We equip university teams for Robocon. One team needs a robot that carries balls in a round tray and shoots them one by one at a target.
It will compete, and practise in that team's own hall. A second robot each year is for practice and spares.

1. Two robots a year, at about €5,000 each, complete.
2. It carries three balls, 140 mm across and about 0.25 kg each. The team loads them by hand and must not have to lift them over anything higher than 850 mm.
3. It shoots level at 8 m/s, with the ball's middle leaving 250 to 400 mm above the floor. Three balls go within 10 s, and nine in a match with no service but reloading.
4. It drives in any direction without turning first, and can aim at any bearing. Loaded, it reaches 1.2 m/s within 1 s, also on a nearly empty pack.
5. It runs six minutes with all drives at rated load on the team's own packs: 6S lithium polymer, 22.2 V, 3300 mAh, 136 x 44 x 42 mm, XT60 lead.
6. It fits the team's crate, 1,100 x 1,100 x 1,200 mm high, and weighs at most 25 kg without balls.
7. The hall is dry, but its floor mats have raised edges. Nothing under the body may hang lower than 10 mm.
8. It may run into a flat, tall wall at 1 m/s from any side. The wall must meet the frame before the tray, the shooting gear or the electrics.
9. The driver needs a visible aiming mark that can be set by hand at least 20 degrees up and down.
10. One stop button cuts every drive, and nothing restarts until a separate reset is pressed.
11. The team must be able to take off the upper frame and the tray with hand tools.
12. The maker is a small light-fabrication shop with one welder. There is no money for moulds or dies.

# The design

**What the shot asks for**

I start with the ball, because it sets most of the loads. At 8 m/s a 0.25 kg ball carries 0.5 × 0.25 × 8² = 8 J. An air cylinder could kick it, but its rod would have to travel at 8 m/s, far above what ordinary cylinder seals stand. One spinning wheel against a fixed hood gives the ball only half the rim speed and a strong spin. A 132 mm wheel would have to turn at 2,315 rpm after the shot. Two wheels, one above and one below, give a level shot without that spin, so I take two.

Each wheel gives the ball 1 N s. At 66 mm radius that is 0.066 N m s, which costs a wheel this light about a third of its speed. It must therefore start at 12 m/s at the rim, or 1,750 rpm. A 100 W brushed motor rated 0.35 N m at 2,750 rpm drives each wheel directly. It restores the loss in 0.066 / 0.35 = 0.19 s. The axles lie 191.5 and 448.5 mm high, so the ball leaves at 320 mm.

The gap is 125 mm, which squeezes the ball by 15. Contact lasts about 89 mm of travel, so the ball needs 0.25 × 8² / (2 × 0.089) = 90 N, or 45 N from each wheel. At a friction of 0.5 each axle also sees 90 N of squeeze, about 100 N in all. Balls differ and treads wear, so the upper wheel sits in a cradle on slotted hangers, which set the squeeze from 2 to 18 mm. The wheels are printed solid in PETG with a bonded rubber band. At 2,750 rpm the hoop stress in the rim is under 1 MPa.

**Getting one ball at a time to the wheels**

The balls wait above the launcher and fall to it. Turning the whole bowl would need a fixed second floor beneath it, about 0.6 kg of 4 mm ABS, and a bearing for the lot. I keep the bowl still and turn a three-vane plywood divider inside it. Three balls at 141 mm radius, even at a friction of 1, need 7.4 N × 0.141 m = 1.0 N m. A geared stepper gives 1.5. A third of a turn takes one second. I don't go faster, because the next vane could catch the falling ball. PTFE tape on the vanes keeps a ball from locking between vane, wall and floor.

The ball drops through a 166 mm hole onto two nylon runners in a rolled trough. Hard braking would let it roll into the wheels. At peak drive that is 91 N on 20.9 kg, or 4.4 m/s², and 1.1 N on the ball. Two springy nylon fingers hold it. Their noses stand 104 mm apart, so the ball bends each aside by 18 mm. That takes about 8 N at the tip, and 8 × 90 / 45 = 16 MPa at the root.

A pusher then forces the ball through. A motor and belt would need a seventh driver channel, and three two-channel drivers are already full with six motors. A 10 mm air cylinder with 100 mm stroke gives 23 N at 3 bar, and its end caps are its stops. One double stroke uses about 14.4 ml × 4 bar = 58 ml of free air. A 0.25 l reservoir falling from 6 to 3 bar holds 750 ml, enough for 12 shots less what the hoses take.

**Moving and aiming with the same four motors**

A turret would need its own bearing, drive and slack cables. Steered wheels would need eight motors, which the price rules out. Omni wheels go any way and turn the whole robot to aim. Three of them at 437 mm radius put the tipping edge 218 mm from the middle, and four put it at 309, so I use four.

When the robot drives along the shot, only two wheels push. To reach 1.2 m/s in 1 s, 25.75 kg needs 31 N, or 0.98 N m a wheel. The 24:1 gearmotors give 0.95 rated and 2.9 peak. At 240 rpm the 127 mm wheels run 1.6 m/s, and about 1.4 on a pack down to 21 V.

Each 3/8 in shaft runs in two self-aligning pillow blocks, one on each side of the wheel. If two wheels carry everything, a shaft sees 126 N, and where it leaves the hub 3.14 N m / 84.8 mm³ = 37 MPa. Welded rails won't lie exactly in line, so an Oldham coupling joins shaft and gearbox, and the gearbox carries no wheel load. All six hubs, for drive wheels and flywheels, are one turned piece.

**Welded below, socketed above**

The base, launcher and sight pedestal are 6061 tube, sawn, TIG-welded and drilled in jigs. A 1.52 mm deck is riveted in. The cage above it holds the tray and keeps walls off the machinery. Welding it would mean fitted joints at many angles in 0.9 mm tube, all through one welder. Moulded or cast joints need tooling that two robots can't repay. So 27 lengths of 15.9 mm tube are cut square and bonded with epoxy into 27 sintered nylon nodes, whose sockets hold the angles. Ten M4 cross bolts hold the cage to the base and divide it into a roof and two sides.

Below the roof there is no cross tube at the front, where the ball leaves. The lower flywheel motor passes through a ring in one node with 3 mm to spare all round.

The aiming mark is a laser in a clamp on the pedestal. It swings about 26 degrees up and down before its keel meets the head plate.

**Wiring, air and the stop**

Drivers and control board hang under the deck, behind an ABS belly plate 14 mm above the floor. Battery, main switch and power board sit on top. Wheel cables run below, flywheel cables come down the launcher and through a grommet, and tray cables follow a brace at the far rear. Short 4 mm hoses join regulator, valve and cylinder.

The stop button cuts the stepper, the valve and the coils of two relays. Each relay turns its motor rail from the pack onto a 1.5 ohm brake resistor. The rails are separate, so the flywheels can't feed the wheels, and only the reset closes the relays again.

**Assembly and service**

Each wheel drive is built on the bench and lowered into its corner. Electrics follow while the deck is open, then pedestal, stand and cradle. Stand and cradle come from the bench with their flywheels and guards on. The cage sides go onto stubs on the base, the tray slides into its rear nodes, and the roof goes on. The belly plate closes the underside last. Four bolts free the roof and four more the tray, whose leads are unplugged first, one of them behind the belly plate. One set screw frees the divider with its bearing.

**Check against the brief**

- Price: not costed. Bought drives, shared hubs, sawn tube and no moulds serve it. Parts and hours must be priced against €5,000 before release.
- Shop: met for tooling, since no part needs a mould or die. The sintered nylon has to be bought in.
- Three balls: met, one in each third of the bowl. Loading height: met, 730 mm over the cage's ring against 850.
- Level shot at 320 mm, within 250 to 400: met. 8 m/s: to be tested, since it rests on the one-third speed loss.
- Three balls in 10 s: to be tested; I estimate about 6 s. Nine a match: met on paper, with air for about 12.
- Any direction and bearing: met. 1.2 m/s: met, about 1.4 on a low pack. Within 1 s: the torque is there; grip on the mat is to be tested.
- Six minutes: met on paper. 3.3 Ah at 20 A is 9.9 minutes, or 7.9 using 80 % of the pack. Pad, straps and plug fit the team's packs.
- Size: met, 965 x 965 x 1,078 mm in a crate of 1,100 x 1,100 x 1,200. Mass: estimated at 20.9 kg. The parts as drawn add up to more, about 23 to 24 of the 25 allowed, with a valve, a relay, panels, bumpers and perhaps a guard bar to come, so it must be weighed.
- Underside: met, 12 mm at the belly screws against 10.
- Wall: met for order of contact. In every direction the frame reaches at least 476 mm from the middle; tray, shooting gear and electrics reach at most 450. Strength at 1 m/s is to be tested.
- Aiming mark: met, 26 degrees each way against 20.
- Stop: met for the motors; missed for the pusher, whose air stays on. Before release, a solenoid valve after the regulator must shut off the air and vent the cylinder whenever it loses power.
- Reset: met for wheels and flywheels; missed for divider and pusher. They get power again as soon as the button is released, and only the controller holds them. Before release, a third relay, reset together with the other two, must feed the stepper and both air valves. The power board has to be laid out anew for it, and the shut-off valve's coil needs a socket on the control board, whose twenty are all taken.
- Hand tools: met, with eight bolts and the belly plate's eleven screws.

The treads run at 12 m/s, and bare they could be touched from every side. So a printed PETG guard, 3 mm thick and 3 mm off the tread, wraps each flywheel. Four M4 bolts hold it to the stand or the cradle, so it stays true to its wheel when the squeeze is set. The two add about 0.4 kg. Toward the ball, 26 mm of the lower wheel and 35 mm of the upper stay bare, with a 30 mm slot at each hub. A hand still fits in there, through the ball's way and between the cradle's posts, so people must stay clear. Before release, panels must close the gaps between the posts; the ball's way can't be closed and needs a warning sign. The flywheels also spin only while the driver holds down a firing button on the game controller, and brake when it is let go. From rest they need 3 × 0.19 = 0.57 s, less than the divider's turn. The model still lacks these panels, the air shut-off valve and the third relay.

Some other weak spots stay open. The corner bearing feet stand 1.65 mm proud of the rails and touch a wall first, so the corner rails need bumpers that stand out further. The lower flywheel motor overhangs the base edge by about 34 mm, where a low obstacle could reach it; it needs a guard bar unless the team rules such obstacles out. If all drives start at once they draw about 50 A for half a second through a 40 A fuse, so the controller must start them in turn. The laser sits 155 mm beside the ball's line, and the wheels have no holding brake. The team has yet to say whether it can aim with that offset, and whether the robot must stand on a slope.

design.py (build123d, millimetres) builds the pieces and their assembly, and ends with product, the parts list, where each made piece names the folder of its shop programs. Its other words: bodies: what moves as one, the first standing still; joins: how the copies of a body hold; joints: a tree, each at 0 in the pose drawn; holds_by: the pair that keeps a setting, or hand, or load; stops: copies that meet at the end of a range; rolls: how it runs on the floor; cables: drawn only; order: each copy with the way it comes from, and how far; show: about six seconds of the product at work; along: threaded on before the wire is fixed; limbs: a latch, tab or flap that bends as part of its piece; carries: the load of its use; yearly: how many are made in a year; spec: the ratings, loads, sizes and flows of such a product; drives: what moves each axis; tools: tool points with their payload. Part 1 of 4:

FILE: design.py
"""Robocon ball shooter: omni base, three-ball tray, air pusher, two flywheels and a tube cage. The shot goes along +x."""

import math
from collections import namedtuple
from functools import cache

from build123d import *


X, Y, Z, ORIGIN = Vector(1, 0, 0), Vector(0, 1, 0), Vector(0, 0, 1), Vector(0, 0, 0)
UP = (Align.CENTER, Align.CENTER, Align.MIN)
SIDES = (-1, 1)
QUARTERS = [Rot(0, 0, 90 * k) for k in range(4)]
THIRDS = [Rot(0, 0, 120 * k) for k in range(3)]

# ---------------------------------------------------------------- stock and holes
TUBE, TUBE_L, TUBE_M, TUBE_S = 12.7, 19.05, 15.875, 9.525  # square tube
TUBE_WALL, THIN_WALL, THICK_WALL = 1.6, 1.2, 3.175  # nothing is welded to a wall under a third of its thickness
VENT = 3  # in each tube that welding closes
ANGLE, ANGLE_WALL, ANGLE_GAUGE = 15.875, 1.6, 9.5  # angle under the deck
PLATE, THICK_PLATE, DECK_T = 3.04, 4.76, 1.52
CLEAR = {3: 3.4, 4: 4.5, 5: 5.5}
RIVET_D, RIVET_HOLE, STANDOFF_HOLE, STANDOFF_L = 4, 4.2, 4.2, 8
SLEEVE = {4: (6.35, 0.9), 5: (7.938, 1.2)}  # outside and wall of the sleeves that keep a bolt from crushing a tube
SLEEVE_HOLE, HEAD_HOLE = {4: 6.5, 5: 8.1}, {3: 6.5, 4: 8, 5: 9}  # in one wall only
LEAD_IN = 0.5
DECK_BREAK, TROUGH_BREAK = 0.3, 0.2  # their cut edges are broken on both faces
BALL_D = 140  # the game's ball
TAPE_T = 0.15  # PTFE tape on each face that the ball must slip on

# ---------------------------------------------------------------- base
WHEEL_D, WHEEL_AT, WHEEL_CORE = 127, 437, 34  # a wheel in each corner
ROLLERS, ROLLER_D, ROLLER_L, ROLLER_PIN = 11, 19, 19, 4
AXLE_Z = WHEEL_D / 2
BLOCK_H, BLOCK_T, BLOCK_R, BLOCK_FOOT, BLOCK_BOLT, BLOCK_HOLE = 18, 12, 17, (67, 16, 6), 26.5, 7  # KP000 pillow blocks
COLLAR_D, COLLAR_ENDS, COLLAR_SCREW, COLLAR_SET = 15, (-4, 11), 8.5, 4  # their inner rings, with two set screws
DECK_Z = AXLE_Z - BLOCK_H  # deck and rail tops are flush
RAIL_Z = DECK_Z - TUBE_L / 2
SIDE_AT, CORNER_AT, INNER_AT, OUTER_AT = 374.5, 474.5, 351.5, 389.5  # middles of the rails
INSIDE = (SIDE_AT - TUBE / 2) * math.sqrt(2)  # x + y on a side rail's inner face
OUTSIDE = (SIDE_AT + TUBE / 2) * math.sqrt(2)
DECK_EDGE, DECK_GAP = INNER_AT - TUBE_L / 2, 1
SLOT_W, SLOT_AT = 54, 220  # the motors sink into slots in the deck
SPAR_Y, SPAR_RIVETS, BEARER_L, BEARER_RIVET = 84, (-230, -80, 80), 190, 84

# ---------------------------------------------------------------- wheel drives
Bearing = namedtuple("Bearing", "bore outside width ring")
B6805 = Bearing(25, 37, 7, 28.8)
GEARBOX_D, GEARBOX_L, GEARBOX_PCD, GEARBOX_PILOT = 42, 39.2, 35, 25  # 42 mm planetary gearmotor face
GEARBOX_SEAMS, MOTOR_VENT, SEAM = (10, 33), (56, 12, 5), 0.6  # from the face; a vent's place, length and width
MOTOR_D, MOTOR_L, MOTOR_BAND = 42.4, 66, 45
ENCODER_D, ENCODER_L = 32, 16
OUTPUT_BORE, OUTPUT_D, OUTPUT_L, FLAT = 8, 7.98, 22, 1
GEARBOX_AT = DECK_EDGE - PLATE
MOTOR_TAIL = GEARBOX_AT - GEARBOX_L - MOTOR_L - ENCODER_L
MOTOR_PLATE_W, MOTOR_PLATE_BOLT = 76, 30
STRAP_AT, STRAP_W, STRAP_WALL, STRAP_EAR, STRAP_EAR_H, STRAP_BOLT = 262, 20, 9, 62, 14, 46
COUPLING_D, COUPLING_L, COUPLING_DISC, COUPLING_SCREW = 25, 30, 7, 9.5  # Oldham coupling: it takes up what the welded rails are out of line
COUPLING_AT = GEARBOX_AT + OUTPUT_L + COUPLING_DISC / 2
SHAFT_D, SHAFT_BORE, SHAFT_FLAT_L, SHAFT_TAIL = 9.525, 9.55, 9, 6  # ground bar of 3/8 in: blocks, hubs and couplings slide on
SEAT_OVER = 0.006  # the divider's bearing sits on k5
HUB_BOSS, HUB_BOSS_L, HUB_FLANGE, HUB_FLANGE_T, HUB_SPIGOT, HUB_SPIGOT_L, HUB_PCD = 26, 12, 46, 6, 20, 10, 35
HUB_SCREW = HUB_FLANGE_T + HUB_BOSS_L / 2  # two set screws, from the face that the wheel bears on
SET_L, HUB_SET = 6, (5, 8)

# ---------------------------------------------------------------- launcher
FLY_X, FLY_D, FLY_W, FLY_GAP, TREAD_T = 310, 132, 50, 125, 4  # the ball is squeezed by 15
FLY_RIM, FLY_HUB_R, FLY_RECESS, SPOKES, SPOKE_W = 8, 24, 8, 8, 7
STAND_H, STAND_X, STAND_Y = 128, 80, 62
WASHER_T = 1  # one on each hanger's bolt fills the play between cradle and stand
STAND_TOP = DECK_Z + STAND_H
LOWER_Z = STAND_TOP + BLOCK_H
UPPER_Z = LOWER_Z + FLY_D + FLY_GAP
CRADLE_TOP = UPPER_Z - BLOCK_H
CRADLE_Y, CRADLE_X, SILL_Z, SILL_L = STAND_Y + WASHER_T + 2 * TUBE, 75, 210, 90
POST_FOOT, POST_HEAD = 35, 73  # the cradle's posts lean apart
POST_Z = (SILL_Z + TUBE / 2, CRADLE_TOP - TUBE)
POST_LEAN = math.degrees(math.atan2(POST_HEAD - POST_FOOT, POST_Z[1] - POST_Z[0]))
HANGER_X, HANGER_Z, HANGER_UP, HANGER_DOWN = 38, 145, 13, 3  # slots set the ball's squeeze from 2 to 18
FEED_Z, FEED_REAR = 325, -212
FEED_TOP, FEED_BAR_Z = FEED_Z + TUBE_L / 2, FEED_Z - (TUBE_L + TUBE) / 2
OUTRIGGER_X, LOWER_OUTRIGGER_L, UPPER_OUTRIGGER_L, KNEE_LEAN = 55, 110, 150, 35
FLY_MOTOR_Y, FLY_MOTOR_D, FLY_MOTOR_L, FLY_MOTOR_PILOT, FLY_MOTOR_BOLT, FLY_MOTOR_SHAFT = 144, 68, 100, 22, 25, 24
FLEX_Y, FLEX_D, FLEX_L, FLEX_SCREW = 119, 25, 30, 8
FLY_STRAP_Y, FLY_STRAP_W, FLY_STRAP_WALL, FLY_STRAP_EAR, FLY_STRAP_EAR_H = 234, 20, 9, 65, 22
FLY_GUARD_R, FLY_GUARD_T, FLY_GUARD_Y, FLY_GUARD_END, FLY_GUARD_FOOT, FLY_GUARD_BOLT = 69, 3, (-31, 36), -40, 4, 44  # round each flywheel, open toward the ball
ALIGN = 0.8  # play in which a motor or the cylinder is brought in line before it is screwed fast
TROUGH_X, TROUGH_L, TROUGH_T, TROUGH_WRAP, TROUGH_SCREWS = -31, 276, 0.91, 220, (45, 175)
TROUGH_R = CRADLE_Y - TUBE / 2 - TROUGH_T
WAIT_Z = 356  # the middle of the ball that waits behind the gate
RIDGE_X, RIDGE_END, RIDGE_SLOPE, RIDGE_Y, RIDGE_T = 95, 258, 12, 22, 3  # two runners: level as far as the gate, then down into the nip
RIDGE_TOP = WAIT_Z - math.sqrt(BALL_D ** 2 / 4 - RIDGE_Y ** 2)
RIDGE_RIBS, RIB_DROP = (-28, 40, 110, 175), 9
EYE_X, EYE_D, EYE_L, EYE_SPIGOT = RIDGE_RIBS[1], 8, 18, 8  # it looks up at the waiting ball
GATE_POST, GATE_FOOT, GATE_W, GATE_SCREWS, GATE_Z = (0, 12), (32, 12), 12, (8, 24), (354, 384)  # a springy finger on each feed rail
GATE_T, GATE_KNEE, GATE_NOSE, GATE_NOSE_R, GATE_SWING = 3, 76, (102, 58), 6, 12.5
HOUSING_AT, HOUSING_SIZE, HOUSING_BOLTS = (270, 300), (78, 40, 48), (288, 312)
RANGER_AT, RANGER_D, RANGER_L = (18, -24, 8), 16, 28  # in the housing


def post_x(z):
    """How far the middle of a cradle post stands from the flywheels' axis at that height."""
    return POST_FOOT + (z - POST_Z[0]) * math.tan(math.radians(POST_LEAN))


POST_FACE = TUBE / 2 / math.cos(math.radians(POST_LEAN))
FEED_FRONT = FLY_X - post_x(FEED_Z) - POST_FACE
FEED_MID = (FEED_REAR + FEED_FRONT) / 2

# ---------------------------------------------------------------- pusher
PUSH_Z, STROKE, PUSH_OUT = 330, 100, 45
PAD_X, PAD_D, PAD_T, PAD_L, PAD_SCREW = 0, 88, 7, 26, (16, 8)
PAD_BOSS, PAD_TAPE = 14, (74, 28)
FLOAT_D, FLOAT_L, FLOAT_STUD, FLOAT_SOCKET = 12, 16, 7, 6  # floating joint between piston rod and pad
CYL_X, CYL_BORE, CYL_CAP, CYL_L, CYL_NOSE, CYL_REACH = -98, 10, 15, 146, 12, 28  # ISO 6432, 10 bore
GUIDE_Z, GUIDE_D, GUIDE_ENDS = 348, 8, (-168, -32)
SLIDER_X, SLIDER_SIZE, SLIDER_HOLES = -106, (30, 34, 22), (18, 24)  # SC8UU linear bearing block
YOKE_Z, YOKE_W = GUIDE_Z + SLIDER_SIZE[2] / 2, 28
ROD_POST_T, ROD_POST_L, ROD_POST_H, ROD_POST_FOOT, ROD_POST_SCREW = 12, 29, 26, 7, 22
VALVE_X, VALVE_SIZE, VALVE_BOLT, VALVE_EXHAUST = -150, (70, 15, 28), 15, 11
TANK_Y, TANK_Z, TANK_D, TANK_L, CLIP_W, CLIP_T = 122, 282, 50, 160, 12, 2
TANK_X = sum(TROUGH_SCREWS) / 2
REED_X = (CYL_X - 24, CYL_X - 24 - STROKE)
CYL_REST_SIZE = (12, 22)

# ---------------------------------------------------------------- sight
SIGHT_X, SIGHT_Y, SIGHT_Z, SIGHT_TILT = 62, -155, 223, 15
PEDESTAL_W, PEDESTAL_H, PEDESTAL_BASE, PEDESTAL_SCREW = 78, 118, 86, 35
HEAD_Z, HEAD_W, STRUT_HEAD, LUG_T, LUG_W = 200, 36, 11, 6.35, 20
BARREL_Z, BARREL_D, BARREL_X, KEEL_X, KEEL_W, KEEL_Z = 46, 44, (-55, 62), (-40, 48), 30, 10
LASER_D, LASER_L, LASER_OUT, LASER_SCREW = 18, 65, 22, 40
PIVOT_HOLE, LASER_ROOM, LASER_WAY = 5.2, 30, (-30, 9)  # the lead leaves beside the pivot
PEDESTAL_MID = (PEDESTAL_W - TUBE) / 2
PEDESTAL_TOP = DECK_Z + PEDESTAL_H
STRUT_LEAN = math.degrees(math.atan2(PEDESTAL_MID - STRUT_HEAD, HEAD_Z - PEDESTAL_TOP))
HEAD_DROP = SIGHT_Z - HEAD_Z - PLATE
SIGHT_SWING = math.degrees(math.acos(KEEL_Z / math.hypot(HEAD_DROP, HEAD_W / 2)) - math.atan2(HEAD_W / 2, HEAD_DROP))  # the keel meets the head plate

# ---------------------------------------------------------------- tray
BOWL_X, BOWL_Z, BOWL_D, BOWL_H, BOWL_WALL, FLOOR_T = -89, 517, 428, 81, 3, 4
FLOOR_Z, FLOOR_R = BOWL_Z + FLOOR_T, BOWL_D / 2 - BOWL_WALL
DROP_AT, DROP_D, OUTLET_WALL, OUTLET_LIP, OUTLET_FRONT, OUTLET_SLANT, OUTLET_H = 120, 166, 2.5, 9, 44, 30, 110
VANE_R, VANE_H, VANE_T, VANE_GAP, TENON = 203, 145, 6, 3, 14
VANE_TAPE_R = 4  # where the tape begins
CORE_R = VANE_T / 2 / math.sqrt(3)  # the vanes close round a three-sided core
DISC_D, DISC_T, DISC_NECK, DISC_L, DISC_BORE_L, DISC_SCREW, MAGNET_Z = 50, 18, 20, 38, 17, 32, 11  # hub, flush in the floor
DISC_SEAT = DISC_T + 1 + B6805.width
MOUNT_D, MOUNT_FLANGE, MOUNT_FLANGE_T, MOUNT_BOLT, MOUNT_H, MOUNT_BASE = 58, 90, 6, 37, 43, 4
STEPPER_PCD, STEPPER_PILOT, STEPPER_GEAR, STEPPER_SIZE, STEPPER_SHAFT = 28, 22, (36, 27), (42, 40), 24  # NEMA 17 with gearbox
MOUNT_SEAT, MOUNT_PILOT = B6805.outside + 0.03, STEPPER_PILOT + 0.03  # bored in line; hub, bearing and vanes lift out as one
HOME_D, HOME_L = 6, 16
ARM_Y, ARM_Z, ARM_T, ARM_H, ARM_REAR, ARM_BOLTS = 150, 558, 10, 35, -380, (-364, -332)
RIB_H, RIB_FRONT, RIB_SCREWS, SADDLE_T = 20, 110, (-115, 90), 6  # under the floor, from the bowl's middle

# ---------------------------------------------------------------- cage
PIPE, PIPE_WALL, SOCKET_D, STUB_PLAY = 15.875, 0.9, 16.2, 0.3
CAGE_X, CAGE_Y, BELT_Z, CROSS_Z, RING_Z, FORK_Z, PEAK_Z = 428, 214, 505, 562, 718, 890, 1066
RING_Y, RING_CUT = 246, 182  # the ring's corners are cut at 45 degrees
MID_X, LONG_Z, SHORT_Z, REST_X, REST_L = 185, 120, 100, -127, 85
NODE_R, RIB_R, FOOT_R = 12, 11, 14
SEAT, STUB_END, BEAM_ENDS = 10, 5, (-230, RING_Y)  # a square socket ends 10 from its node's middle
FOOT_SEAT, FOOT_MOUTH = math.ceil(RAIL_Z) + 13, RAIL_Z + 46  # a post's end; the braces' nodes stand on the foot's mouth
FOOT_BOLT, EAVES_BOLT, CROSS_BOLT = 45, 35, 86  # from the nodes' middles: the cage unbolts into its roof and two sides
BOSS_L, BOSS_W = 125, 24
POCKET_DEPTH = 20  # the largest nodes are cored out
TRAY_POCKETS = [[(14, 12), (78, 12), (78, 45), (14, 45)], [(14, 69), (62, 69), (14, 85)], [(14, -12), (14, -31), (64, -12)]]  # from behind
BOSS_POCKET, BOSS_POCKET_Z = [(15, 14), (27, 14), (102, 47), (102, 52), (42, 52), (42, 70), (15, 70)], (15, 73)  # from below
ARCH_POCKET = [(-14, -14), (-14, 50), (-72, 68), (-78, 42), (-44, 25)]
ARCH_R, ARCH_HOLE, ARCH_SOCKET = 53, 37, (48, 120)
STOP_BOLTS, STOP_AT, STOP_SIZE, RESET_D = ((5, -38), (-20, -38)), (-8, -30), (68, 50, 68), 18
WING_X, WING_Y = CAGE_X - RING_CUT, RING_Y + RING_CUT
LONG_WAY = Vector(CAGE_X + MID_X, 0, BELT_Z - LONG_Z)  # from the posts up to the near side's middle node
SHORT_WAY = Vector(MID_X - CAGE_X, 0, BELT_Z - SHORT_Z)
GABLE_WAY = Vector(0, CAGE_Y, PEAK_Z - RING_Z)
FORK_WAY = Vector(0, CAGE_Y, FORK_Z - RING_Z)
ARCH_AT = math.hypot(CAGE_X - FLY_X, LOWER_Z - LONG_Z)
LONG_SEATS, SHORT_SEATS, GABLE_SEATS, FORK_SEATS, CUT_SEATS, WING_SEAT = (18, 33), (34, 18), (18, 34), (27, 20), (24, 6), 6  # lower end first

BATTERY_AT, BATTERY_SIZE, BATTERY_STRAPS, WEBBING, BATTERY_PAD = (-138, 276), (136, 44, 42), (-32, 32), (20, 1.5), 3
GUARD_GAP, GUARD_T, GUARD_H, GUARD_FOOT, GUARD_BOLTS = 3, 3, 48, 16, (-26, 50)  # a fence on the pack's outer sides
SWITCH_AT, SWITCH_SIZE, SWITCH_BOLT, SWITCH_TIE, SWITCH_RUN = (-40, 165), (44, 44, 30), 29, 34, 40
BOARD_T = 1.6
POWER_AT, POWER_SIZE, POWER_HOLES, FUSE_AT = (-136, 211), (144, 72), (134, 62), (47, 9)
CONTROL_SIZE, CONTROL_HOLES = (150, 76), (90, 38)
DRIVER_SIZE, DRIVER_HOLES, DRIVER_TERMINAL = (84.5, 62), (78.5, 56), 18
RADIO_AT, RADIO_SIZE, GYRO_AT, GYRO_SIZE = (-250, 238), (30, 22, 10), (-45, -135), (20, 26, 6)
REAR_HOLE, FRONT_HOLE, BIG_GROMMET, SMALL_GROMMET = (-232, 190), (200, 120), (28, 34), (6, 10)
LOOM_TIES, TIE_LOOP, TIE_FOOT = ((-100, 118.5), (148, 110), (-85, -110), (140, -110), (-110, 195)), (30, 26), 19
BELLY_T, BELLY_DROP = 1.5, 30  # a plate under the boards and the loom
BELLY_OUTLINE = [(-252, 212), (-252, 165), (-208, 100), (-208, -122), (-30, -210), (30, -210), (214, -122), (214, 212)]
BELLY_POSTS = [(-236, 162), (-100, 150), (30, 165), (190, 150), (-190, -118), (185, -118), (-25, -170), (-90, -58), (100, -52), (180, 40), (-165, 55)]
BELLY_Z = DECK_Z - BELLY_DROP - BELLY_T
BOARD_UNDER, BOARD_OVER = DECK_Z - STANDOFF_L, DECK_Z - DECK_T + STANDOFF_L
POWER = Pos(*POWER_AT, BOARD_OVER)
CONTROL = Pos(0, 0, BOARD_UNDER) * Rot(180, 0, 0)
DRIVERS = [Pos(x, y, BOARD_UNDER) * Rot(0, 0, a) * Rot(180, 0, 0) for x, y, a in ((-128, 0, -90), (128, 0, 90), (95, 155, 0))]
SOCKET_PITCH, XT60_PITCH, WIRE_PITCH, WIRE_HOLE = 14, 7.2, 12, 3.75
SOCKET_ROWS = {-1: ["driver 1", "supply", "stepper", "home", "radio", "encoder 2", "driver 3", "lower speed", "upper speed", "valve"],
               1: ["encoder 3", "gyro", "encoder 4", "laser", "reed in", "reed out", "ball", "range", "encoder 1", "driver 2"]}
SOCKETS = {name: ((k - 4.5) * SOCKET_PITCH, side) for side, row in SOCKET_ROWS.items() for k, name in enumerate(row)}
POWER_PLUGS = {"battery": (62, 12), "switch": (62, -12), "driver 1": (-61, 2), "driver 2": (-61, 18), "driver 3": (-61, -15), "stop": (-13, 4), "logic": (-13, -4)}


def corners(size):
    return [(sx * size[0] / 2, sy * size[1] / 2) for sx in SIDES for sy in SIDES]


def circle_of(d, count=4, start=45):
    return [(d / 2 * math.cos(math.radians(start + 360 * k / count)), d / 2 * math.sin(math.radians(start + 360 * k / count))) for k in range(count)]


def toward(at, way, x=None):
    """A place whose z points that way."""
    return Plane(Vector(at), x_dir=x, z_dir=way).location


def between(a, b, across):
    """A place midway from a to b, with x along that line and y toward across."""
    a, b = Vector(a), Vector(b)
    return Plane((a + b) / 2, x_dir=b - a, z_dir=(b - a).cross(across)).location


def spot(place, x=0, y=0, z=0):
    return (place * Pos(x, y, z)).position


def rod(at, way, d, length, mode=Mode.ADD):
    with Locations(toward(at, way)):
        Cylinder(d / 2, length, align=UP, mode=mode)


def bore(at, way, d, depth):
    rod(at, way, d, depth, Mode.SUBTRACT)


def brick(x, y, z, mode=Mode.ADD):
    with Locations((sum(x) / 2, sum(y) / 2, sum(z) / 2)):
        Box(abs(x[1] - x[0]), abs(y[1] - y[0]), abs(z[1] - z[0]), mode=mode)


def turned(profile):
    """A half section of (radius, z) points, to revolve about z."""
    with BuildSketch(Plane.XZ) as half:
        Polygon(*profile, align=None)
    return half.sketch


# ================================================================ sawn pieces
# Each lies along x. Mitres lean toward y. A hole is (x, way, diameter, diameter in the wall that lies that way).
def sleeved(way, size, *places):
    return tuple((x, way, CLEAR[size], SLEEVE_HOLE[size]) for x in places)


def head_inside(way, size, *places):
    return tuple((x, way, CLEAR[size], HEAD_HOLE[size]) for x in places)


def crossed(way, size, *places):
    return tuple((x, way, CLEAR[size], 0) for x in places)


def vented(way):
    return ((0, way, 0, VENT),)


Tube = namedtuple("Tube", "length start end holes w h wall", defaults=(0, 0, (), TUBE, TUBE, TUBE_WALL))
CORNER_HALF = SIDE_AT * math.sqrt(2) - CORNER_AT
BLOCK_HOLES = head_inside(-Z, 5, -BLOCK_BOLT, BLOCK_BOLT)
SIDE_RAIL = Tube((CORNER_AT - CORNER_HALF) * math.sqrt(2), 22.5, -22.5, h=TUBE_L, wall=THIN_WALL)
CORNER_RAIL = Tube(2 * CORNER_HALF, 22.5, -22.5, BLOCK_HOLES, h=TUBE_L, wall=THIN_WALL)
INNER_RAIL = Tube(2 * (INSIDE - INNER_AT), -45, 45, sleeved(Y, 4, -MOTOR_PLATE_BOLT, MOTOR_PLATE_BOLT), TUBE_L, TUBE_L, THIN_WALL)
OUTER_RAIL = Tube(2 * (INSIDE - OUTER_AT), -45, 45, BLOCK_HOLES, TUBE_L, TUBE_L, THIN_WALL)
FRONT_RAIL = OUTER_RAIL._replace(holes=BLOCK_HOLES + sleeved(Z, 4, -SPAR_Y, SPAR_Y))
STUB_L = CAGE_Y + STUB_END - (OUTSIDE - CAGE_X)
CAGE_STUB = Tube(STUB_L, 45, 0, crossed(Y, 4, STUB_L / 2 - STUB_END - FOOT_BOLT), h=TUBE_L)  # as deep as the side rail, so that their top and bottom walls meet
DECK_SPAR = Tube(2 * DECK_EDGE, 0, 0, (*[(x, -Z, RIVET_HOLE, HEAD_HOLE[4]) for x in SPAR_RIVETS], *head_inside(-Z, 4, FLY_X - STAND_X)), TUBE_M, TUBE_M)
STAND_LEG = Tube(STAND_H - TUBE - THICK_PLATE, holes=vented(-Y))
STAND_SIDE = Tube(2 * STAND_X, 45, -45, BLOCK_HOLES + sleeved(-Y, 5, -HANGER_X, HANGER_X))
STAND_END = Tube(2 * STAND_Y, 45, -45, sleeved(Z, 4, -FLY_GUARD_BOLT, FLY_GUARD_BOLT))  # the rear one lies upside down
LOWER_OUTRIGGER = Tube(LOWER_OUTRIGGER_L)
CRADLE_SIDE = Tube(2 * CRADLE_X, 45, -45, BLOCK_HOLES)
CRADLE_END = Tube(2 * CRADLE_Y, 45, -45, sleeved(Z, 4, -FLY_GUARD_BOLT, FLY_GUARD_BOLT))  # likewise
CRADLE_POST = Tube(math.hypot(POST_HEAD - POST_FOOT, POST_Z[1] - POST_Z[0]), POST_LEAN, POST_LEAN, vented(Y))
SENSOR_POST = CRADLE_POST._replace(holes=sleeved(Z, 4, *[(z - sum(POST_Z) / 2) / math.cos(math.radians(POST_LEAN)) for z in HOUSING_BOLTS]))
CRADLE_SILL = Tube(SILL_L)
CRADLE_TIE = Tube(2 * (post_x(FEED_Z) - POST_FACE), -POST_LEAN, POST_LEAN, vented(-Y))
HANGER_L = SILL_Z + TUBE / 2 - HANGER_Z
HANGER = Tube(HANGER_L, wall=THICK_WALL)
HANGER_SLOT = STAND_TOP - TUBE / 2 + (HANGER_DOWN - HANGER_UP) / 2 - HANGER_Z - HANGER_L / 2
ROD_POST_SCREWS = [x + s * ROD_POST_SCREW for x, s in zip(GUIDE_ENDS, SIDES)]
ROD_POST_HOLES = tuple((x - FEED_MID, -Y, 4 + ALIGN, HEAD_HOLE[4]) for x in ROD_POST_SCREWS)  # the rods are set parallel by the yoke
GATE_HOLES, TROUGH_HOLES = head_inside(-Y, 4, *[x - FEED_MID for x in GATE_SCREWS]), [x - FEED_MID for x in TROUGH_SCREWS]
NEAR_FEED_RAIL = Tube(FEED_FRONT - FEED_REAR, 0, -POST_LEAN, ROD_POST_HOLES + GATE_HOLES + sleeved(-Z, 4, *TROUGH_HOLES), TUBE_L)
FAR_FEED_RAIL = NEAR_FEED_RAIL._replace(holes=ROD_POST_HOLES + GATE_HOLES + sleeved(Z, 4, *TROUGH_HOLES) + head_inside(-Z, 3, *[VALVE_X + s * VALVE_BOLT - FEED_MID for s in SIDES]))
FEED_BAR = Tube(2 * CRADLE_Y + TUBE)
UPPER_OUTRIGGER = Tube(UPPER_OUTRIGGER_L, holes=sleeved(Z, 5, FLY_STRAP_Y - CRADLE_Y - TUBE / 2 - UPPER_OUTRIGGER_L / 2))
KNEE_RISE = CRADLE_TOP - TUBE - FEED_Z
KNEE_RUN = KNEE_RISE * math.tan(math.radians(KNEE_LEAN))
OUTRIGGER_KNEE = Tube(math.hypot(KNEE_RISE, KNEE_RUN), 90 - KNEE_LEAN, -KNEE_LEAN, vented(Y))
PEDESTAL_LEG = Tube(PEDESTAL_H - TUBE - THICK_PLATE, holes=vented(-Y))
PEDESTAL_RAIL = Tube(2 * PEDESTAL_MID, 45, -45, vented(Y))
PEDESTAL_STRUT = Tube(math.hypot(PEDESTAL_MID - STRUT_HEAD, HEAD_Z - PEDESTAL_TOP), STRUT_LEAN, STRUT_LEAN, vented(Y), TUBE_S, TUBE_S, THIN_WALL)

Angle = namedtuple("Angle", "length holes")
DECK_BEARER = Angle(BEARER_L, (-BEARER_RIVET, BEARER_RIVET))

# Cage tubes are cut to whole millimetres.
POST_L = RING_Z - SEAT - FOOT_SEAT
BELT_L, CROSS_L = 2 * (CAGE_X - SEAT), 2 * (CAGE_Y - SEAT)
LONG_L, SHORT_L = int(LONG_WAY.length - sum(LONG_SEATS)), int(SHORT_WAY.length - sum(SHORT_SEATS))
ARCH_L = int(LONG_WAY.length - ARCH_AT - ARCH_SOCKET[0] - LONG_SEATS[1])
BEAM_L, MAST_L = BEAM_ENDS[1] - BEAM_ENDS[0], PEAK_Z - RING_Z - 2 * SEAT
GABLE_L, FORK_L = int(GABLE_WAY.length - sum(GABLE_SEATS)), int(FORK_WAY.length - sum(FORK_SEATS))
CUT_L, WING_L = int(RING_CUT * math.sqrt(2) - sum(CUT_SEATS)), 2 * (WING_X - WING_SEAT)


def square_tube(tube):
    with BuildPart() as piece:
        with BuildSketch(Plane.YZ):
            Rectangle(tube.w, tube.h)
            Rectangle(tube.w - 2 * tube.wall, tube.h - 2 * tube.wall, mode=Mode.SUBTRACT)
        extrude(amount=tube.length / 2 + tube.w, both=True)
        for side, mitre in zip(SIDES, (tube.start, tube.end)):
            split(bisect_by=Plane(X * (side * tube.length / 2), z_dir=(X - Y * math.tan(math.radians(mitre))) * side), keep=Keep.BOTTOM)
        for x, way, d, wide in tube.holes:
            if d:
                bore(X * x, -way, d, TUBE_L)
            bore(X * x, way, wide or d, TUBE_L)
    return piece.part


def angle_bar(angle):
    with BuildPart() as piece:
        with BuildSketch(Plane.YZ):
            Polygon((0, 0), (ANGLE, 0), (ANGLE, ANGLE_WALL), (ANGLE_WALL, ANGLE_WALL), (ANGLE_WALL, ANGLE), (0, ANGLE), align=None)
        extrude(amount=angle.length / 2, both=True)
        for x in angle.holes:
            bore((x, ANGLE_GAUGE, 0), Z, RIVET_HOLE, ANGLE_WALL)
    return piece.part


POST_BOLT_AT, CROSS_BOLT_AT = POST_L + SEAT - EAVES_BOLT, CROSS_BOLT - SEAT


def round_tube(length, d=PIPE, wall=PIPE_WALL, bolt=None):
    with BuildPart() as piece:
        with BuildSketch():
            Circle(d / 2)
            Circle(d / 2 - wall, mode=Mode.SUBTRACT)
        extrude(amount=length)
        if bolt:
            bore((-d, 0, bolt), X, CLEAR[4], 2 * d)
    return piece.part


@cache
def make_side_rail():
    return square_tube(SIDE_RAIL)


@cache
def make_corner_rail():
    return square_tube(CORNER_RAIL)


@cache
def make_inner_rail():
    return square_tube(INNER_RAIL)


@cache
def make_outer_rail():
    return square_tube(OUTER_RAIL)


@cache
def make_front_rail():
    return square_tube(FRONT_RAIL)


@cache
def make_cage_stub():
    return square_tube(CAGE_STUB)


@cache
def make_stand_leg():
    return square_tube(STAND_LEG)


@cache
def make_stand_side():
    return square_tube(STAND_SIDE)


@cache
def make_stand_end():
    return square_tube(STAND_END)


@cache
def make_lower_outrigger():
    return square_tube(LOWER_OUTRIGGER)


@cache
def make_cradle_side():
    return square_tube(CRADLE_SIDE)


@cache
def make_cradle_end():
    return square_tube(CRADLE_END)


@cache
def make_cradle_post():
    return square_tube(CRADLE_POST)


@cache
def make_sensor_post():
    return square_tube(SENSOR_POST)


@cache
def make_cradle_sill():
    return square_tube(CRADLE_SILL)


@cache
def make_cradle_tie():
    return square_tube(CRADLE_TIE)


@cache
def make_near_feed_rail():
    return square_tube(NEAR_FEED_RAIL)


@cache
def make_far_feed_rail():
    return square_tube(FAR_FEED_RAIL)


@cache
def make_feed_bar():
    return square_tube(FEED_BAR)


@cache
def make_upper_outrigger():
    return square_tube(UPPER_OUTRIGGER)


@cache
def make_outrigger_knee():
    return square_tube(OUTRIGGER_KNEE)


@cache
def make_pedestal_leg():
    return square_tube(PEDESTAL_LEG)


@cache
def make_pedestal_rail():
    return square_tube(PEDESTAL_RAIL)


@cache
def make_pedestal_strut():
    return square_tube(PEDESTAL_STRUT)


@cache
def make_deck_bearer():
    return angle_bar(DECK_BEARER)


@cache
def make_deck_spar():
    return square_tube(DECK_SPAR)


@cache
def make_cage_post():
    return round_tube(POST_L, bolt=POST_BOLT_AT)


@cache
def make_long_tube():
    return round_tube(BELT_L)


@cache
def make_cross_tube():
    return round_tube(CROSS_L, bolt=CROSS_BOLT_AT)


@cache
def make_long_brace():
    return round_tube(LONG_L)


@cache
def make_arch_brace():
    return round_tube(ARCH_L)


@cache
def make_short_brace():
    return round_tube(SHORT_L)


@cache
def make_gable_beam():
    return round_tube(BEAM_L)


@cache
def make_mast():
    return round_tube(MAST_L)


@cache
def make_rear_rafter():
    return round_tube(GABLE_L)


@cache
def make_front_rafter():
    return round_tube(FORK_L)


@cache
def make_corner_tube():
    return round_tube(CUT_L)


@cache
def make_wing_tube():
    return round_tube(WING_L)


LONG_SLEEVE, SHORT_SLEEVE, WIDE_SLEEVE = (TUBE_L - THIN_WALL, *SLEEVE[4]), (TUBE - TUBE_WALL, *SLEEVE[4]), (TUBE - TUBE_WALL, *SLEEVE[5])


@cache
def make_long_sleeve():
    return round_tube(*LONG_SLEEVE)


@cache
def make_short_sleeve():
    return round_tube(*SHORT_SLEEVE)


@cache
def make_wide_sleeve():
    return round_tube(*WIDE_SLEEVE)


@cache
def make_hanger():
    with BuildPart() as piece:
        add(square_tube(HANGER))  # its thick walls bear the bolt
        with BuildSketch():
            with Locations((HANGER_SLOT, 0)):
                SlotCenterToCenter(HANGER_UP + HANGER_DOWN, CLEAR[5])
        extrude(amount=TUBE, both=True, mode=Mode.SUBTRACT)
    return piece.part


CORE_SECTION = circle_of(4 * CORE_R, 3, 60)
CORE_L = VANE_H + VANE_GAP + TENON


@cache
def make_divider_core():
    with BuildPart() as piece:
        with BuildSketch():
            Polygon(*CORE_SECTION, align=None)
        extrude(amount=CORE_L)
    return piece.part


# ================================================================ pieces cut from sheet
DECK_RIVETS = [spot(Rot(0, 0, 45) * q, SIDE_AT - TUBE / 2 - ANGLE_GAUGE, y) for q in QUARTERS for y in DECK_BEARER.holes] + [Vector(x, s * SPAR_Y) for s in SIDES for x in SPAR_RIVETS]
POWER_SCREWS, CONTROL_SCREWS = corners(POWER_HOLES), corners(CONTROL_HOLES) + [(0, s * CONTROL_HOLES[1] / 2) for s in SIDES]
STANDOFFS_UNDER = [spot(CONTROL, *c) for c in CONTROL_SCREWS] + [spot(d, *c) for d in DRIVERS for c in corners(DRIVER_HOLES)]
STANDOFFS_OVER = [spot(POWER, *c) for c in POWER_SCREWS]
STRAP_BOLTS = [spot(q, STRAP_AT, s * STRAP_BOLT) for q in QUARTERS for s in SIDES]
PEDESTAL_SCREWS = [Vector(SIGHT_X + x, SIGHT_Y + y) for x, y in circle_of(2 * PEDESTAL_SCREW, start=0)]
SWITCH_BOLTS = [Vector(SWITCH_AT[0] + s * SWITCH_BOLT, SWITCH_AT[1]) for s in SIDES]
STAND_BOLTS = [Vector(x, s * SPAR_Y) for x in (FLY_X - STAND_X, OUTER_AT) for s in SIDES]
GUARD_Y = BATTERY_SIZE[1] / 2 + GUARD_GAP
GUARD_HOLES = [(x, GUARD_Y + GUARD_T + GUARD_FOOT / 2) for x in GUARD_BOLTS]
GUARD_SCREWS = [Vector(BATTERY_AT) + Vector(p) for p in GUARD_HOLES]
STANDOFFS_BELLY = [Vector(p) for p in BELLY_POSTS]


@cache
def make_deck():
    edge, cut = DECK_EDGE - DECK_GAP, INSIDE - DECK_EDGE - DECK_GAP / 2
    with BuildPart() as piece:
        with BuildSketch():
            Polygon(*[tuple(spot(q, edge, s * cut))[:2] for q in QUARTERS for s in SIDES], align=None)
            with PolarLocations(DECK_EDGE, 4):
                SlotCenterToCenter(2 * (DECK_EDGE - SLOT_AT), SLOT_W, mode=Mode.SUBTRACT)
                Rectangle(2 * (PLATE + DECK_GAP), MOTOR_PLATE_W + 2 * DECK_GAP, mode=Mode.SUBTRACT)
            for places, d in ((DECK_RIVETS, RIVET_HOLE), (STANDOFFS_UNDER + STANDOFFS_OVER + STANDOFFS_BELLY, STANDOFF_HOLE),
                              (STRAP_BOLTS + PEDESTAL_SCREWS + SWITCH_BOLTS + GUARD_SCREWS + STAND_BOLTS[:2], CLEAR[4]),
                              ([REAR_HOLE, FRONT_HOLE], BIG_GROMMET[1]), ([(SIGHT_X, SIGHT_Y)], SMALL_GROMMET[1])):
                with Locations(*[tuple(p)[:2] for p in places]):
                    Circle(d / 2, mode=Mode.SUBTRACT)
            with Locations(*[(BATTERY_AT[0] + x, BATTERY_AT[1] + s * (BATTERY_SIZE[1] / 2 + WEBBING[1])) for x in BATTERY_STRAPS for s in SIDES]):
                SlotCenterToCenter(WEBBING[0], 2 * WEBBING[1], mode=Mode.SUBTRACT)
        extrude(amount=DECK_T)
    return piece.part


@cache
def make_belly_plate():
    with BuildPart() as piece:
        with BuildSketch() as outline:
            Polygon(*BELLY_OUTLINE, align=None)
            fillet(outline.vertices(), 12)
            with Locations(*BELLY_POSTS):
                Circle(CLEAR[3] / 2, mode=Mode.SUBTRACT)
            with Locations(*[tuple(d.position)[:2] for d in DRIVERS]):  # vents under the drivers
                with GridLocations(10, 0, 5, 1):
                    SlotOverall(50, 4, rotation=90, mode=Mode.SUBTRACT)
        extrude(amount=BELLY_T)
    return piece.part


@cache
def make_motor_plate():
    low, top = RAIL_Z - AXLE_Z - 9, GEARBOX_D / 2 + 3
    with BuildPart() as piece:
        with BuildSketch() as outline:
            Polygon((-MOTOR_PLATE_W / 2, low), (MOTOR_PLATE_W / 2, low), (MOTOR_PLATE_W / 2, -BLOCK_H), (top - 6, top - 3), (6 - top, top - 3), (-MOTOR_PLATE_W / 2, -BLOCK_H), align=None)
            fillet(outline.vertices(), 4)
            Circle(GEARBOX_PILOT / 2 + 0.1, mode=Mode.SUBTRACT)
            with Locations(*circle_of(GEARBOX_PCD), *[(s * MOTOR_PLATE_BOLT, RAIL_Z - AXLE_Z) for s in SIDES]):
                Circle(CLEAR[4] / 2, mode=Mode.SUBTRACT)
        extrude(amount=PLATE)
    return piece.part


@cache
def make_stand_foot():
    reach = SPAR_Y - STAND_Y
    with BuildPart() as piece:
        with BuildSketch():
            with Locations((0, reach / 2)):
                RectangleRounded(TUBE_L, reach + TUBE_L, 3)
            with Locations((0, reach)):
                Circle(CLEAR[4] / 2, mode=Mode.SUBTRACT)
        extrude(amount=THICK_PLATE)
    return piece.part


@cache
def make_face_plate():
    """It lies between the outriggers and on top of them."""
    inner, outer, low = OUTRIGGER_X - TUBE / 2, OUTRIGGER_X + TUBE / 2 - 3, -BLOCK_H - TUBE
    half = [(inner - 8, low - 8), (inner, low), (inner, -BLOCK_H), (outer, -BLOCK_H), (outer, 8 - BLOCK_H), (FLY_MOTOR_BOLT + 7, 9)]
    with BuildPart() as piece:
        with BuildSketch() as outline:
            Polygon(*half, (0, FLY_MOTOR_PILOT / 2 + 8), *[(-x, y) for x, y in reversed(half)], align=None)
            fillet([v for v in outline.vertices() if v.Y > 0], 12)
            Circle((FLY_MOTOR_PILOT + ALIGN) / 2, mode=Mode.SUBTRACT)
            with Locations(*[(s * FLY_MOTOR_BOLT, 0) for s in SIDES]):
                Circle((5 + ALIGN) / 2, mode=Mode.SUBTRACT)
            with Locations(*[(s * HANGER_X, low + TUBE / 2) for s in SIDES]):  # ways for the hangers' bolts and their key
                Circle(11 / 2, mode=Mode.SUBTRACT)
        extrude(amount=THICK_PLATE)
    return piece.part


@cache
def make_cylinder_plate():
    low, high = FEED_BAR_Z - TUBE / 2 - PUSH_Z + 3, 13
    with BuildPart() as piece:
        with BuildSketch():
            with Locations((0, (low + high) / 2)):
                RectangleRounded(32, high - low, 3)
            Circle((CYL_NOSE + ALIGN) / 2, mode=Mode.SUBTRACT)
        extrude(amount=THICK_PLATE)
    return piece.part


YOKE_REACH = PAD_X - PAD_SCREW[0] - SLIDER_X
YOKE_HOLES = [(x, s * CRADLE_Y + y) for s in SIDES for x, y in corners(SLIDER_HOLES)] + [(YOKE_REACH, s * PAD_SCREW[1]) for s in SIDES]


@cache
def make_pusher_yoke():
    with BuildPart() as piece:
        with BuildSketch() as outline:
            Rectangle(SLIDER_SIZE[0], 2 * CRADLE_Y + SLIDER_SIZE[1] + 2)
            with Locations((0, -YOKE_W / 2)):
                Rectangle(YOKE_REACH + 7, YOKE_W, align=Align.MIN)
            fillet(outline.vertices(), 4)
            with Locations(*YOKE_HOLES):
                Circle(CLEAR[4] / 2, mode=Mode.SUBTRACT)
            with Locations((0, -42), (0, 42)):
                SlotOverall(48, 14, rotation=90, mode=Mode.SUBTRACT)
            with Locations((YOKE_REACH / 2 - 6, 0)):
                SlotOverall(YOKE_REACH - 20, 12, mode=Mode.SUBTRACT)
        extrude(amount=PLATE)
    return piece.part


@cache
def make_pedestal_base():
    with BuildPart() as piece:
        with BuildSketch():
            RectangleRounded(PEDESTAL_BASE, PEDESTAL_BASE, 2)
            RectangleRounded(PEDESTAL_W - 2 * TUBE, PEDESTAL_W - 2 * TUBE, 8, mode=Mode.SUBTRACT)
            with Locations(*circle_of(2 * PEDESTAL_SCREW, start=0)):
                Circle(4 / 2, mode=Mode.SUBTRACT)  # tapped M4
        extrude(amount=THICK_PLATE)
    return piece.part


@cache
def make_pedestal_head():
    with BuildPart() as piece:
        with BuildSketch():
            RectangleRounded(HEAD_W, HEAD_W, 2)
        extrude(amount=PLATE)
    return piece.part


@cache
def make_sight_lug():
    with BuildPart() as piece:
        with BuildSketch():
            Circle(LUG_W / 2)
            Rectangle(LUG_W, HEAD_DROP, align=(Align.CENTER, Align.MAX))
            Circle(PIVOT_HOLE / 2, mode=Mode.SUBTRACT)
        extrude(amount=LUG_T)
    return piece.part


EYE_HOLE = EYE_SPIGOT + 0.6


@cache
def make_trough():
    with BuildPart() as piece:
        with BuildSketch(Plane.XZ):
            with Locations((0, -TROUGH_R)):
                Rectangle(TROUGH_L, TROUGH_T, align=(Align.MIN, Align.MAX))
        revolve(piece.pending_faces[0].rotate(Axis.X, -TROUGH_WRAP / 2), axis=Axis.X, revolution_arc=TROUGH_WRAP)
        for x in TROUGH_SCREWS:
            bore((x - TROUGH_X, -CRADLE_Y, 0), Y, CLEAR[4], 2 * CRADLE_Y)
        bore((EYE_X - TROUGH_X, 0, 0), -Z, EYE_HOLE, CRADLE_Y)  # for the ridge's spigot
    return piece.part


def band(radius, thickness, width):
    with BuildPart() as piece:
        with BuildSketch():
            Circle(radius + thickness)
            Circle(radius, mode=Mode.SUBTRACT)
        extrude(amount=width)
    return piece.part


TREAD_R = FLY_D / 2 - TREAD_T


@cache
def make_bowl_wall():
    return band(FLOOR_R, BOWL_WALL, BOWL_H)


MOUNT_SCREWS = [tuple(spot(Rot(0, 0, a), MOUNT_BOLT))[:2] for a in (65, 145, 215, 295)]
FLOOR_SCREWS = MOUNT_SCREWS + [(x, s * ARM_Y) for s in SIDES for x in RIB_SCREWS]
COUNTERSINK = 9


@cache
def make_bowl_floor():
    with BuildPart() as piece:
        with BuildSketch():
            Circle(FLOOR_R - 0.05)
            Circle(DISC_D / 2 + 1, mode=Mode.SUBTRACT)
            with Locations((DROP_AT, 0)):
                Circle(DROP_D / 2 + OUTLET_WALL + 0.1, mode=Mode.SUBTRACT)
        extrude(amount=FLOOR_T)
        with Locations(*[(x, y, FLOOR_T) for x, y in FLOOR_SCREWS]):
            CounterSinkHole(CLEAR[4] / 2, COUNTERSINK / 2, counter_sink_angle=90)
    return piece.part


@cache
def make_vane():
    tenon = DISC_D / 2 - 0.5
    with BuildPart() as piece:
        with BuildSketch():
            Polygon((CORE_R, -TENON), (tenon, -TENON), (tenon, VANE_GAP), (VANE_R, VANE_GAP), (VANE_R, VANE_GAP + VANE_H), (CORE_R, VANE_GAP + VANE_H), align=None)
        extrude(amount=VANE_T)
    return piece.part


@cache
def make_battery_pad():
    with BuildPart() as piece:
        with BuildSketch():
            RectangleRounded(*BATTERY_SIZE[:2], 3)
        extrude(amount=BATTERY_PAD)
    return piece.part


def bare_board(size, screws):
    with BuildPart() as piece:
        with BuildSketch():
            Rectangle(*size)
            with Locations(*screws):
                Circle(3.2 / 2, mode=Mode.SUBTRACT)
        extrude(amount=BOARD_T)
    return piece.part


@cache
def make_power_board():
    with BuildPart() as piece:
        add(bare_board(POWER_SIZE, POWER_SCREWS))
        bore((*FUSE_AT, 0), Z, 2.4, BOARD_T)  # for the fuse holder's peg
        for s in SIDES:
            bore(Vector(POWER_PLUGS["switch"]) + Y * (s * WIRE_PITCH / 2), Z, WIRE_HOLE, BOARD_T)
    return piece.part


@cache
def make_control_board():
    return bare_board(CONTROL_SIZE, CONTROL_SCREWS)


# ================================================================ milled and turned pieces
# A shaft lies along z, from its free end at 0 to its driven end. Its flats, for hub and coupling, face +x.
Shaft = namedtuple("Shaft", "length flats")
WHEEL_SHAFT_END = CORNER_AT + SHAFT_TAIL
WHEEL_SHAFT = Shaft(int(WHEEL_SHAFT_END - COUPLING_AT - COUPLING_DISC / 2), (WHEEL_SHAFT_END - WHEEL_AT + WHEEL_CORE / 2 + HUB_SCREW, WHEEL_SHAFT_END - COUPLING_AT - COUPLING_SCREW))
FLY_SHAFT_ENDS = [round(y + SHAFT_TAIL) for y in (STAND_Y, CRADLE_Y)]
LOWER_SHAFT, UPPER_SHAFT = (Shaft(y + FLEX_Y - 1, (y + FLY_W / 2 + HUB_SCREW, y + FLEX_Y - FLEX_SCREW)) for y in FLY_SHAFT_ENDS)
SHAFT_FLAT, OUTPUT_FLAT = SHAFT_D / 2 - FLAT, OUTPUT_BORE / 2 - FLAT


def plain_shaft(shaft):
    with BuildPart() as piece:
        Cylinder(SHAFT_D / 2, shaft.length, align=UP)
        chamfer(piece.edges().filter_by(GeomType.CIRCLE), LEAD_IN)
        for z in shaft.flats:
            brick((SHAFT_FLAT, SHAFT_D), (-SHAFT_D, SHAFT_D), (z - SHAFT_FLAT_L / 2, z + SHAFT_FLAT_L / 2), Mode.SUBTRACT)
    return piece.part


@cache
def make_wheel_shaft():
    return plain_shaft(WHEEL_SHAFT)


@cache
def make_lower_shaft():
    return plain_shaft(LOWER_SHAFT)


@cache
def make_upper_shaft():
    return plain_shaft(UPPER_SHAFT)


HUB_END = HUB_FLANGE_T + HUB_BOSS_L
HUB_PROFILE = [(HUB_SPIGOT / 2 - 0.05 - LEAD_IN, -HUB_SPIGOT_L), (HUB_SPIGOT / 2 - 0.05, LEAD_IN - HUB_SPIGOT_L), (HUB_SPIGOT / 2 - 0.05, 0), (HUB_FLANGE / 2 - LEAD_IN, 0), (HUB_FLANGE / 2, LEAD_IN),
               (HUB_FLANGE / 2, HUB_FLANGE_T - LEAD_IN), (HUB_FLANGE / 2 - LEAD_IN, HUB_FLANGE_T), (HUB_BOSS / 2, HUB_FLANGE_T), (HUB_BOSS / 2, HUB_END - LEAD_IN), (HUB_BOSS / 2 - LEAD_IN, HUB_END)]


def sleeve(profile, d):
    """An outer profile, closed through a bore with a lead-in at each end."""
    low, high = profile[0][1], profile[-1][1]
    return turned([*profile, (d / 2 + LEAD_IN, high), (d / 2, high - LEAD_IN), (d / 2, low + LEAD_IN), (d / 2 + LEAD_IN, low)])


@cache
def make_hub():
    with BuildPart() as piece:
        revolve(sleeve(HUB_PROFILE, SHAFT_BORE), axis=Axis.Z)
        for x, y in circle_of(HUB_PCD):
            bore((x, y, 0), Z, 4, HUB_FLANGE_T)
        for way in (X, Y):
            bore((0, 0, HUB_SCREW), way, HUB_SET[0], HUB_BOSS)
    return piece.part


DISC_JOURNAL = (B6805.bore + SEAT_OVER) / 2

DISC_PROFILE = [(DISC_NECK / 2 - LEAD_IN, -DISC_L), (DISC_NECK / 2, LEAD_IN - DISC_L), (DISC_NECK / 2, -DISC_SEAT - 1), (DISC_JOURNAL - LEAD_IN, -DISC_SEAT - 1), (DISC_JOURNAL, LEAD_IN - DISC_SEAT - 1),
                (DISC_JOURNAL, -DISC_T - 1), (DISC_JOURNAL + 1.5, -DISC_T - 1), (DISC_JOURNAL + 1.5, -DISC_T), (DISC_D / 2 - LEAD_IN, -DISC_T), (DISC_D / 2, LEAD_IN - DISC_T), (DISC_D / 2, -LEAD_IN), (DISC_D / 2 - LEAD_IN, 0)]
VANE_SLOT, MAGNET_D, MAGNET_T, MAGNET_HOLE, DISC_BORE = VANE_T + 0.1, 6, 3, 6.1, 8


@cache
def make_divider_hub():
    with BuildPart() as piece:
        r, top = DISC_BORE / 2, DISC_BORE_L - DISC_L
        revolve(turned([*DISC_PROFILE, (0, 0), (0, top), (r, top), (r, LEAD_IN - DISC_L), (r + LEAD_IN, -DISC_L)]), axis=Axis.Z)
        with BuildSketch():
            with PolarLocations(DISC_D / 2, 3):
                Rectangle(DISC_D, VANE_SLOT)
        extrude(amount=-TENON, mode=Mode.SUBTRACT)
        bore((0, 0, -DISC_SCREW), -X, 4, DISC_NECK)
        bore((MAGNET_T - DISC_D / 2 + 0.3, 0, -MAGNET_Z), -X, MAGNET_HOLE, 2 * MAGNET_T)
    return piece.part


ROD_POST_AXIS = GUIDE_Z - FEED_TOP
GUIDE_HOLE = 8.02


@cache
def make_rod_post():
    with BuildPart() as piece:
        with BuildSketch() as outline:
            Polygon((0, 0), (ROD_POST_L, 0), (ROD_POST_L, ROD_POST_FOOT), (ROD_POST_T, ROD_POST_FOOT), (ROD_POST_T, ROD_POST_H), (0, ROD_POST_H), align=None)
            fillet([v for v in outline.vertices() if v.X == ROD_POST_T and v.Y == ROD_POST_FOOT], 3.5)
            fillet(outline.vertices().group_by(Axis.Y)[-1], 3)
        extrude(amount=-BLOCK_T)
        bore((0, ROD_POST_AXIS, -BLOCK_T / 2), X, GUIDE_HOLE, ROD_POST_L)
        bore((ROD_POST_T / 2, ROD_POST_AXIS, -BLOCK_T / 2), Y, 4, ROD_POST_H)
        bore((ROD_POST_SCREW, 0, -BLOCK_T / 2), Y, 4, ROD_POST_FOOT)
    return piece.part


# ================================================================ printed pieces
def motor_strap(d, wall, width, ear, ear_h, bolt, hole):
    """A ring round a motor's tail, with two ears that stand on the plane BLOCK_H under its axis."""
    with BuildPart() as piece:
        with BuildSketch() as outline:
            Circle(d / 2 + wall)
            with Locations((0, -BLOCK_H)):
                Rectangle(2 * ear, d, align=(Align.CENTER, Align.MAX), mode=Mode.SUBTRACT)
                Rectangle(2 * ear, ear_h, align=(Align.CENTER, Align.MIN))
            fillet([v for v in outline.vertices() if v.Y > 1 - BLOCK_H and abs(abs(v.X) - ear) < 0.01], 6)
            Circle(d / 2 + 3.5)
            Circle(d / 2 + 0.15, mode=Mode.SUBTRACT)
        extrude(amount=width)
        chamfer([e for e in piece.edges().filter_by(GeomType.CIRCLE) if abs(e.radius - d / 2 - 0.15) < 0.01], LEAD_IN)
        for s in SIDES:
            bore((s * bolt, -BLOCK_H, width / 2), Y, hole, ear_h)
    return piece.part


@cache
def make_drive_strap():
    return motor_strap(MOTOR_BAND, STRAP_WALL, STRAP_W, STRAP_EAR, STRAP_EAR_H, STRAP_BOLT, CLEAR[4])


@cache
def make_flywheel_strap():
    return motor_strap(FLY_MOTOR_D, FLY_STRAP_WALL, FLY_STRAP_W, FLY_STRAP_EAR, FLY_STRAP_EAR_H, OUTRIGGER_X, CLEAR[5])


@cache
def make_flywheel():
    """The hub bears on z = 0."""
    with BuildPart() as piece:
        with BuildSketch():
            Circle(TREAD_R)
            Circle(TREAD_R - FLY_RIM, mode=Mode.SUBTRACT)
        extrude(amount=FLY_W)
        with BuildSketch():
            Circle(FLY_HUB_R)
            with PolarLocations(TREAD_R / 2, SPOKES):
                Rectangle(TREAD_R - FLY_RIM, SPOKE_W)
        extrude(amount=FLY_W - FLY_RECESS)
        pilot, way = HUB_SPIGOT / 2 + 0.1, SHAFT_D / 2 + 0.3
        revolve(turned([(0, 0), (pilot + LEAD_IN, 0), (pilot, LEAD_IN), (pilot, HUB_SPIGOT_L + 0.5), (way, HUB_SPIGOT_L + 0.5 + pilot - way), (way, FLY_W), (0, FLY_W)]), axis=Axis.Z, mode=Mode.SUBTRACT)
        with Locations(*[(x, y, FLY_W - FLY_RECESS) for x, y in circle_of(HUB_PCD)]):
            CounterBoreHole(CLEAR[4] / 2, 4, FLY_W - FLY_RECESS - WHEEL_CORE)
    return piece.part


def flywheel_guard(reach, foot):
    """The axle is the y axis, and the ball passes under it. The feet lie at that height on the ends of the wheel's frame."""
    r, t, (near, far) = FLY_GUARD_R, FLY_GUARD_T, FLY_GUARD_Y
    with BuildPart() as piece:
        for s in SIDES:
            brick((s * (r - 9), s * (reach + TUBE / 2)), (-FLY_GUARD_BOLT - 6, FLY_GUARD_BOLT + 6), (foot, foot + FLY_GUARD_FOOT))
        # the shell, the wheel's room, and the ways for the shaft and the hub
        for y, end, radius, mode in ((near, far, r + t, Mode.ADD), (near + t, far - t, r, Mode.SUBTRACT), (near, 0, 6.5, Mode.SUBTRACT), (0, far, HUB_BOSS / 2 + 2, Mode.SUBTRACT)):
            with BuildSketch(Plane.XZ.offset(-y)):
                SlotCenterPoint((0, -2 * r), (0, 0), 2 * radius)
            extrude(amount=y - end, mode=mode)
        split(bisect_by=Plane.XY.offset(FLY_GUARD_END), keep=Keep.TOP)
        for s in SIDES:
            if foot < 0:  # only the side walls reach down between the frame's ends
                brick((s * (r - t), s * 2 * r), (-r, r), (2 * FLY_GUARD_END, foot), Mode.SUBTRACT)
            for e in SIDES:
                bore((s * reach, e * FLY_GUARD_BOLT, foot), Z, CLEAR[4], FLY_GUARD_FOOT)
    return piece.part


@cache
def make_lower_flywheel_guard():
    return flywheel_guard(STAND_X, BLOCK_H + TUBE)


@cache
def make_upper_flywheel_guard():
    return flywheel_guard(CRADLE_X, -BLOCK_H)


EYE_Z = 2 - TROUGH_R


@cache
def make_ball_ridge():
    """About the trough's axis. The ball rides on two runners; a spigot under the sensor's seat locates it and lines the lead's way."""
    top, outer = RIDGE_TOP - FEED_Z, RIDGE_Y + RIDGE_T
    height = lambda x: top - max(x - RIDGE_X, 0) * math.tan(math.radians(RIDGE_SLOPE))
    with BuildPart() as piece:
        with BuildSketch(Plane.XZ) as side:
            Polygon((TROUGH_X, -TROUGH_R), (RIDGE_END, -TROUGH_R), *[(x, height(x)) for x in (RIDGE_END, RIDGE_X, TROUGH_X)], align=None)
            fillet([v for v in side.vertices() if v.X == RIDGE_X], 60)
        extrude(amount=outer, both=True)
        brick((TROUGH_X, RIDGE_END), (-RIDGE_Y, RIDGE_Y), (-TROUGH_R, 0), Mode.SUBTRACT)
        for x in RIDGE_RIBS:
            brick((x - RIDGE_T / 2, x + RIDGE_T / 2), (-RIDGE_Y, RIDGE_Y), (-TROUGH_R, height(x) - RIB_DROP))
        rod((EYE_X, 0, -TROUGH_R), Z, EYE_D + 2 * RIDGE_T, top + TROUGH_R - RIB_DROP)
        rod(X * TROUGH_X, X, 2 * TROUGH_R, RIDGE_END - TROUGH_X, Mode.INTERSECT)
        rod((EYE_X, 0, EYE_Z), -Z, EYE_SPIGOT, 6)
        bore((EYE_X, 0, EYE_Z), Z, EYE_D + 0.2, TROUGH_R)
        bore((EYE_X, 0, EYE_Z), -Z, 4.5, 6)
    return piece.part


GATE_Y = CRADLE_Y + (GATE_W - GATE_T) / 2
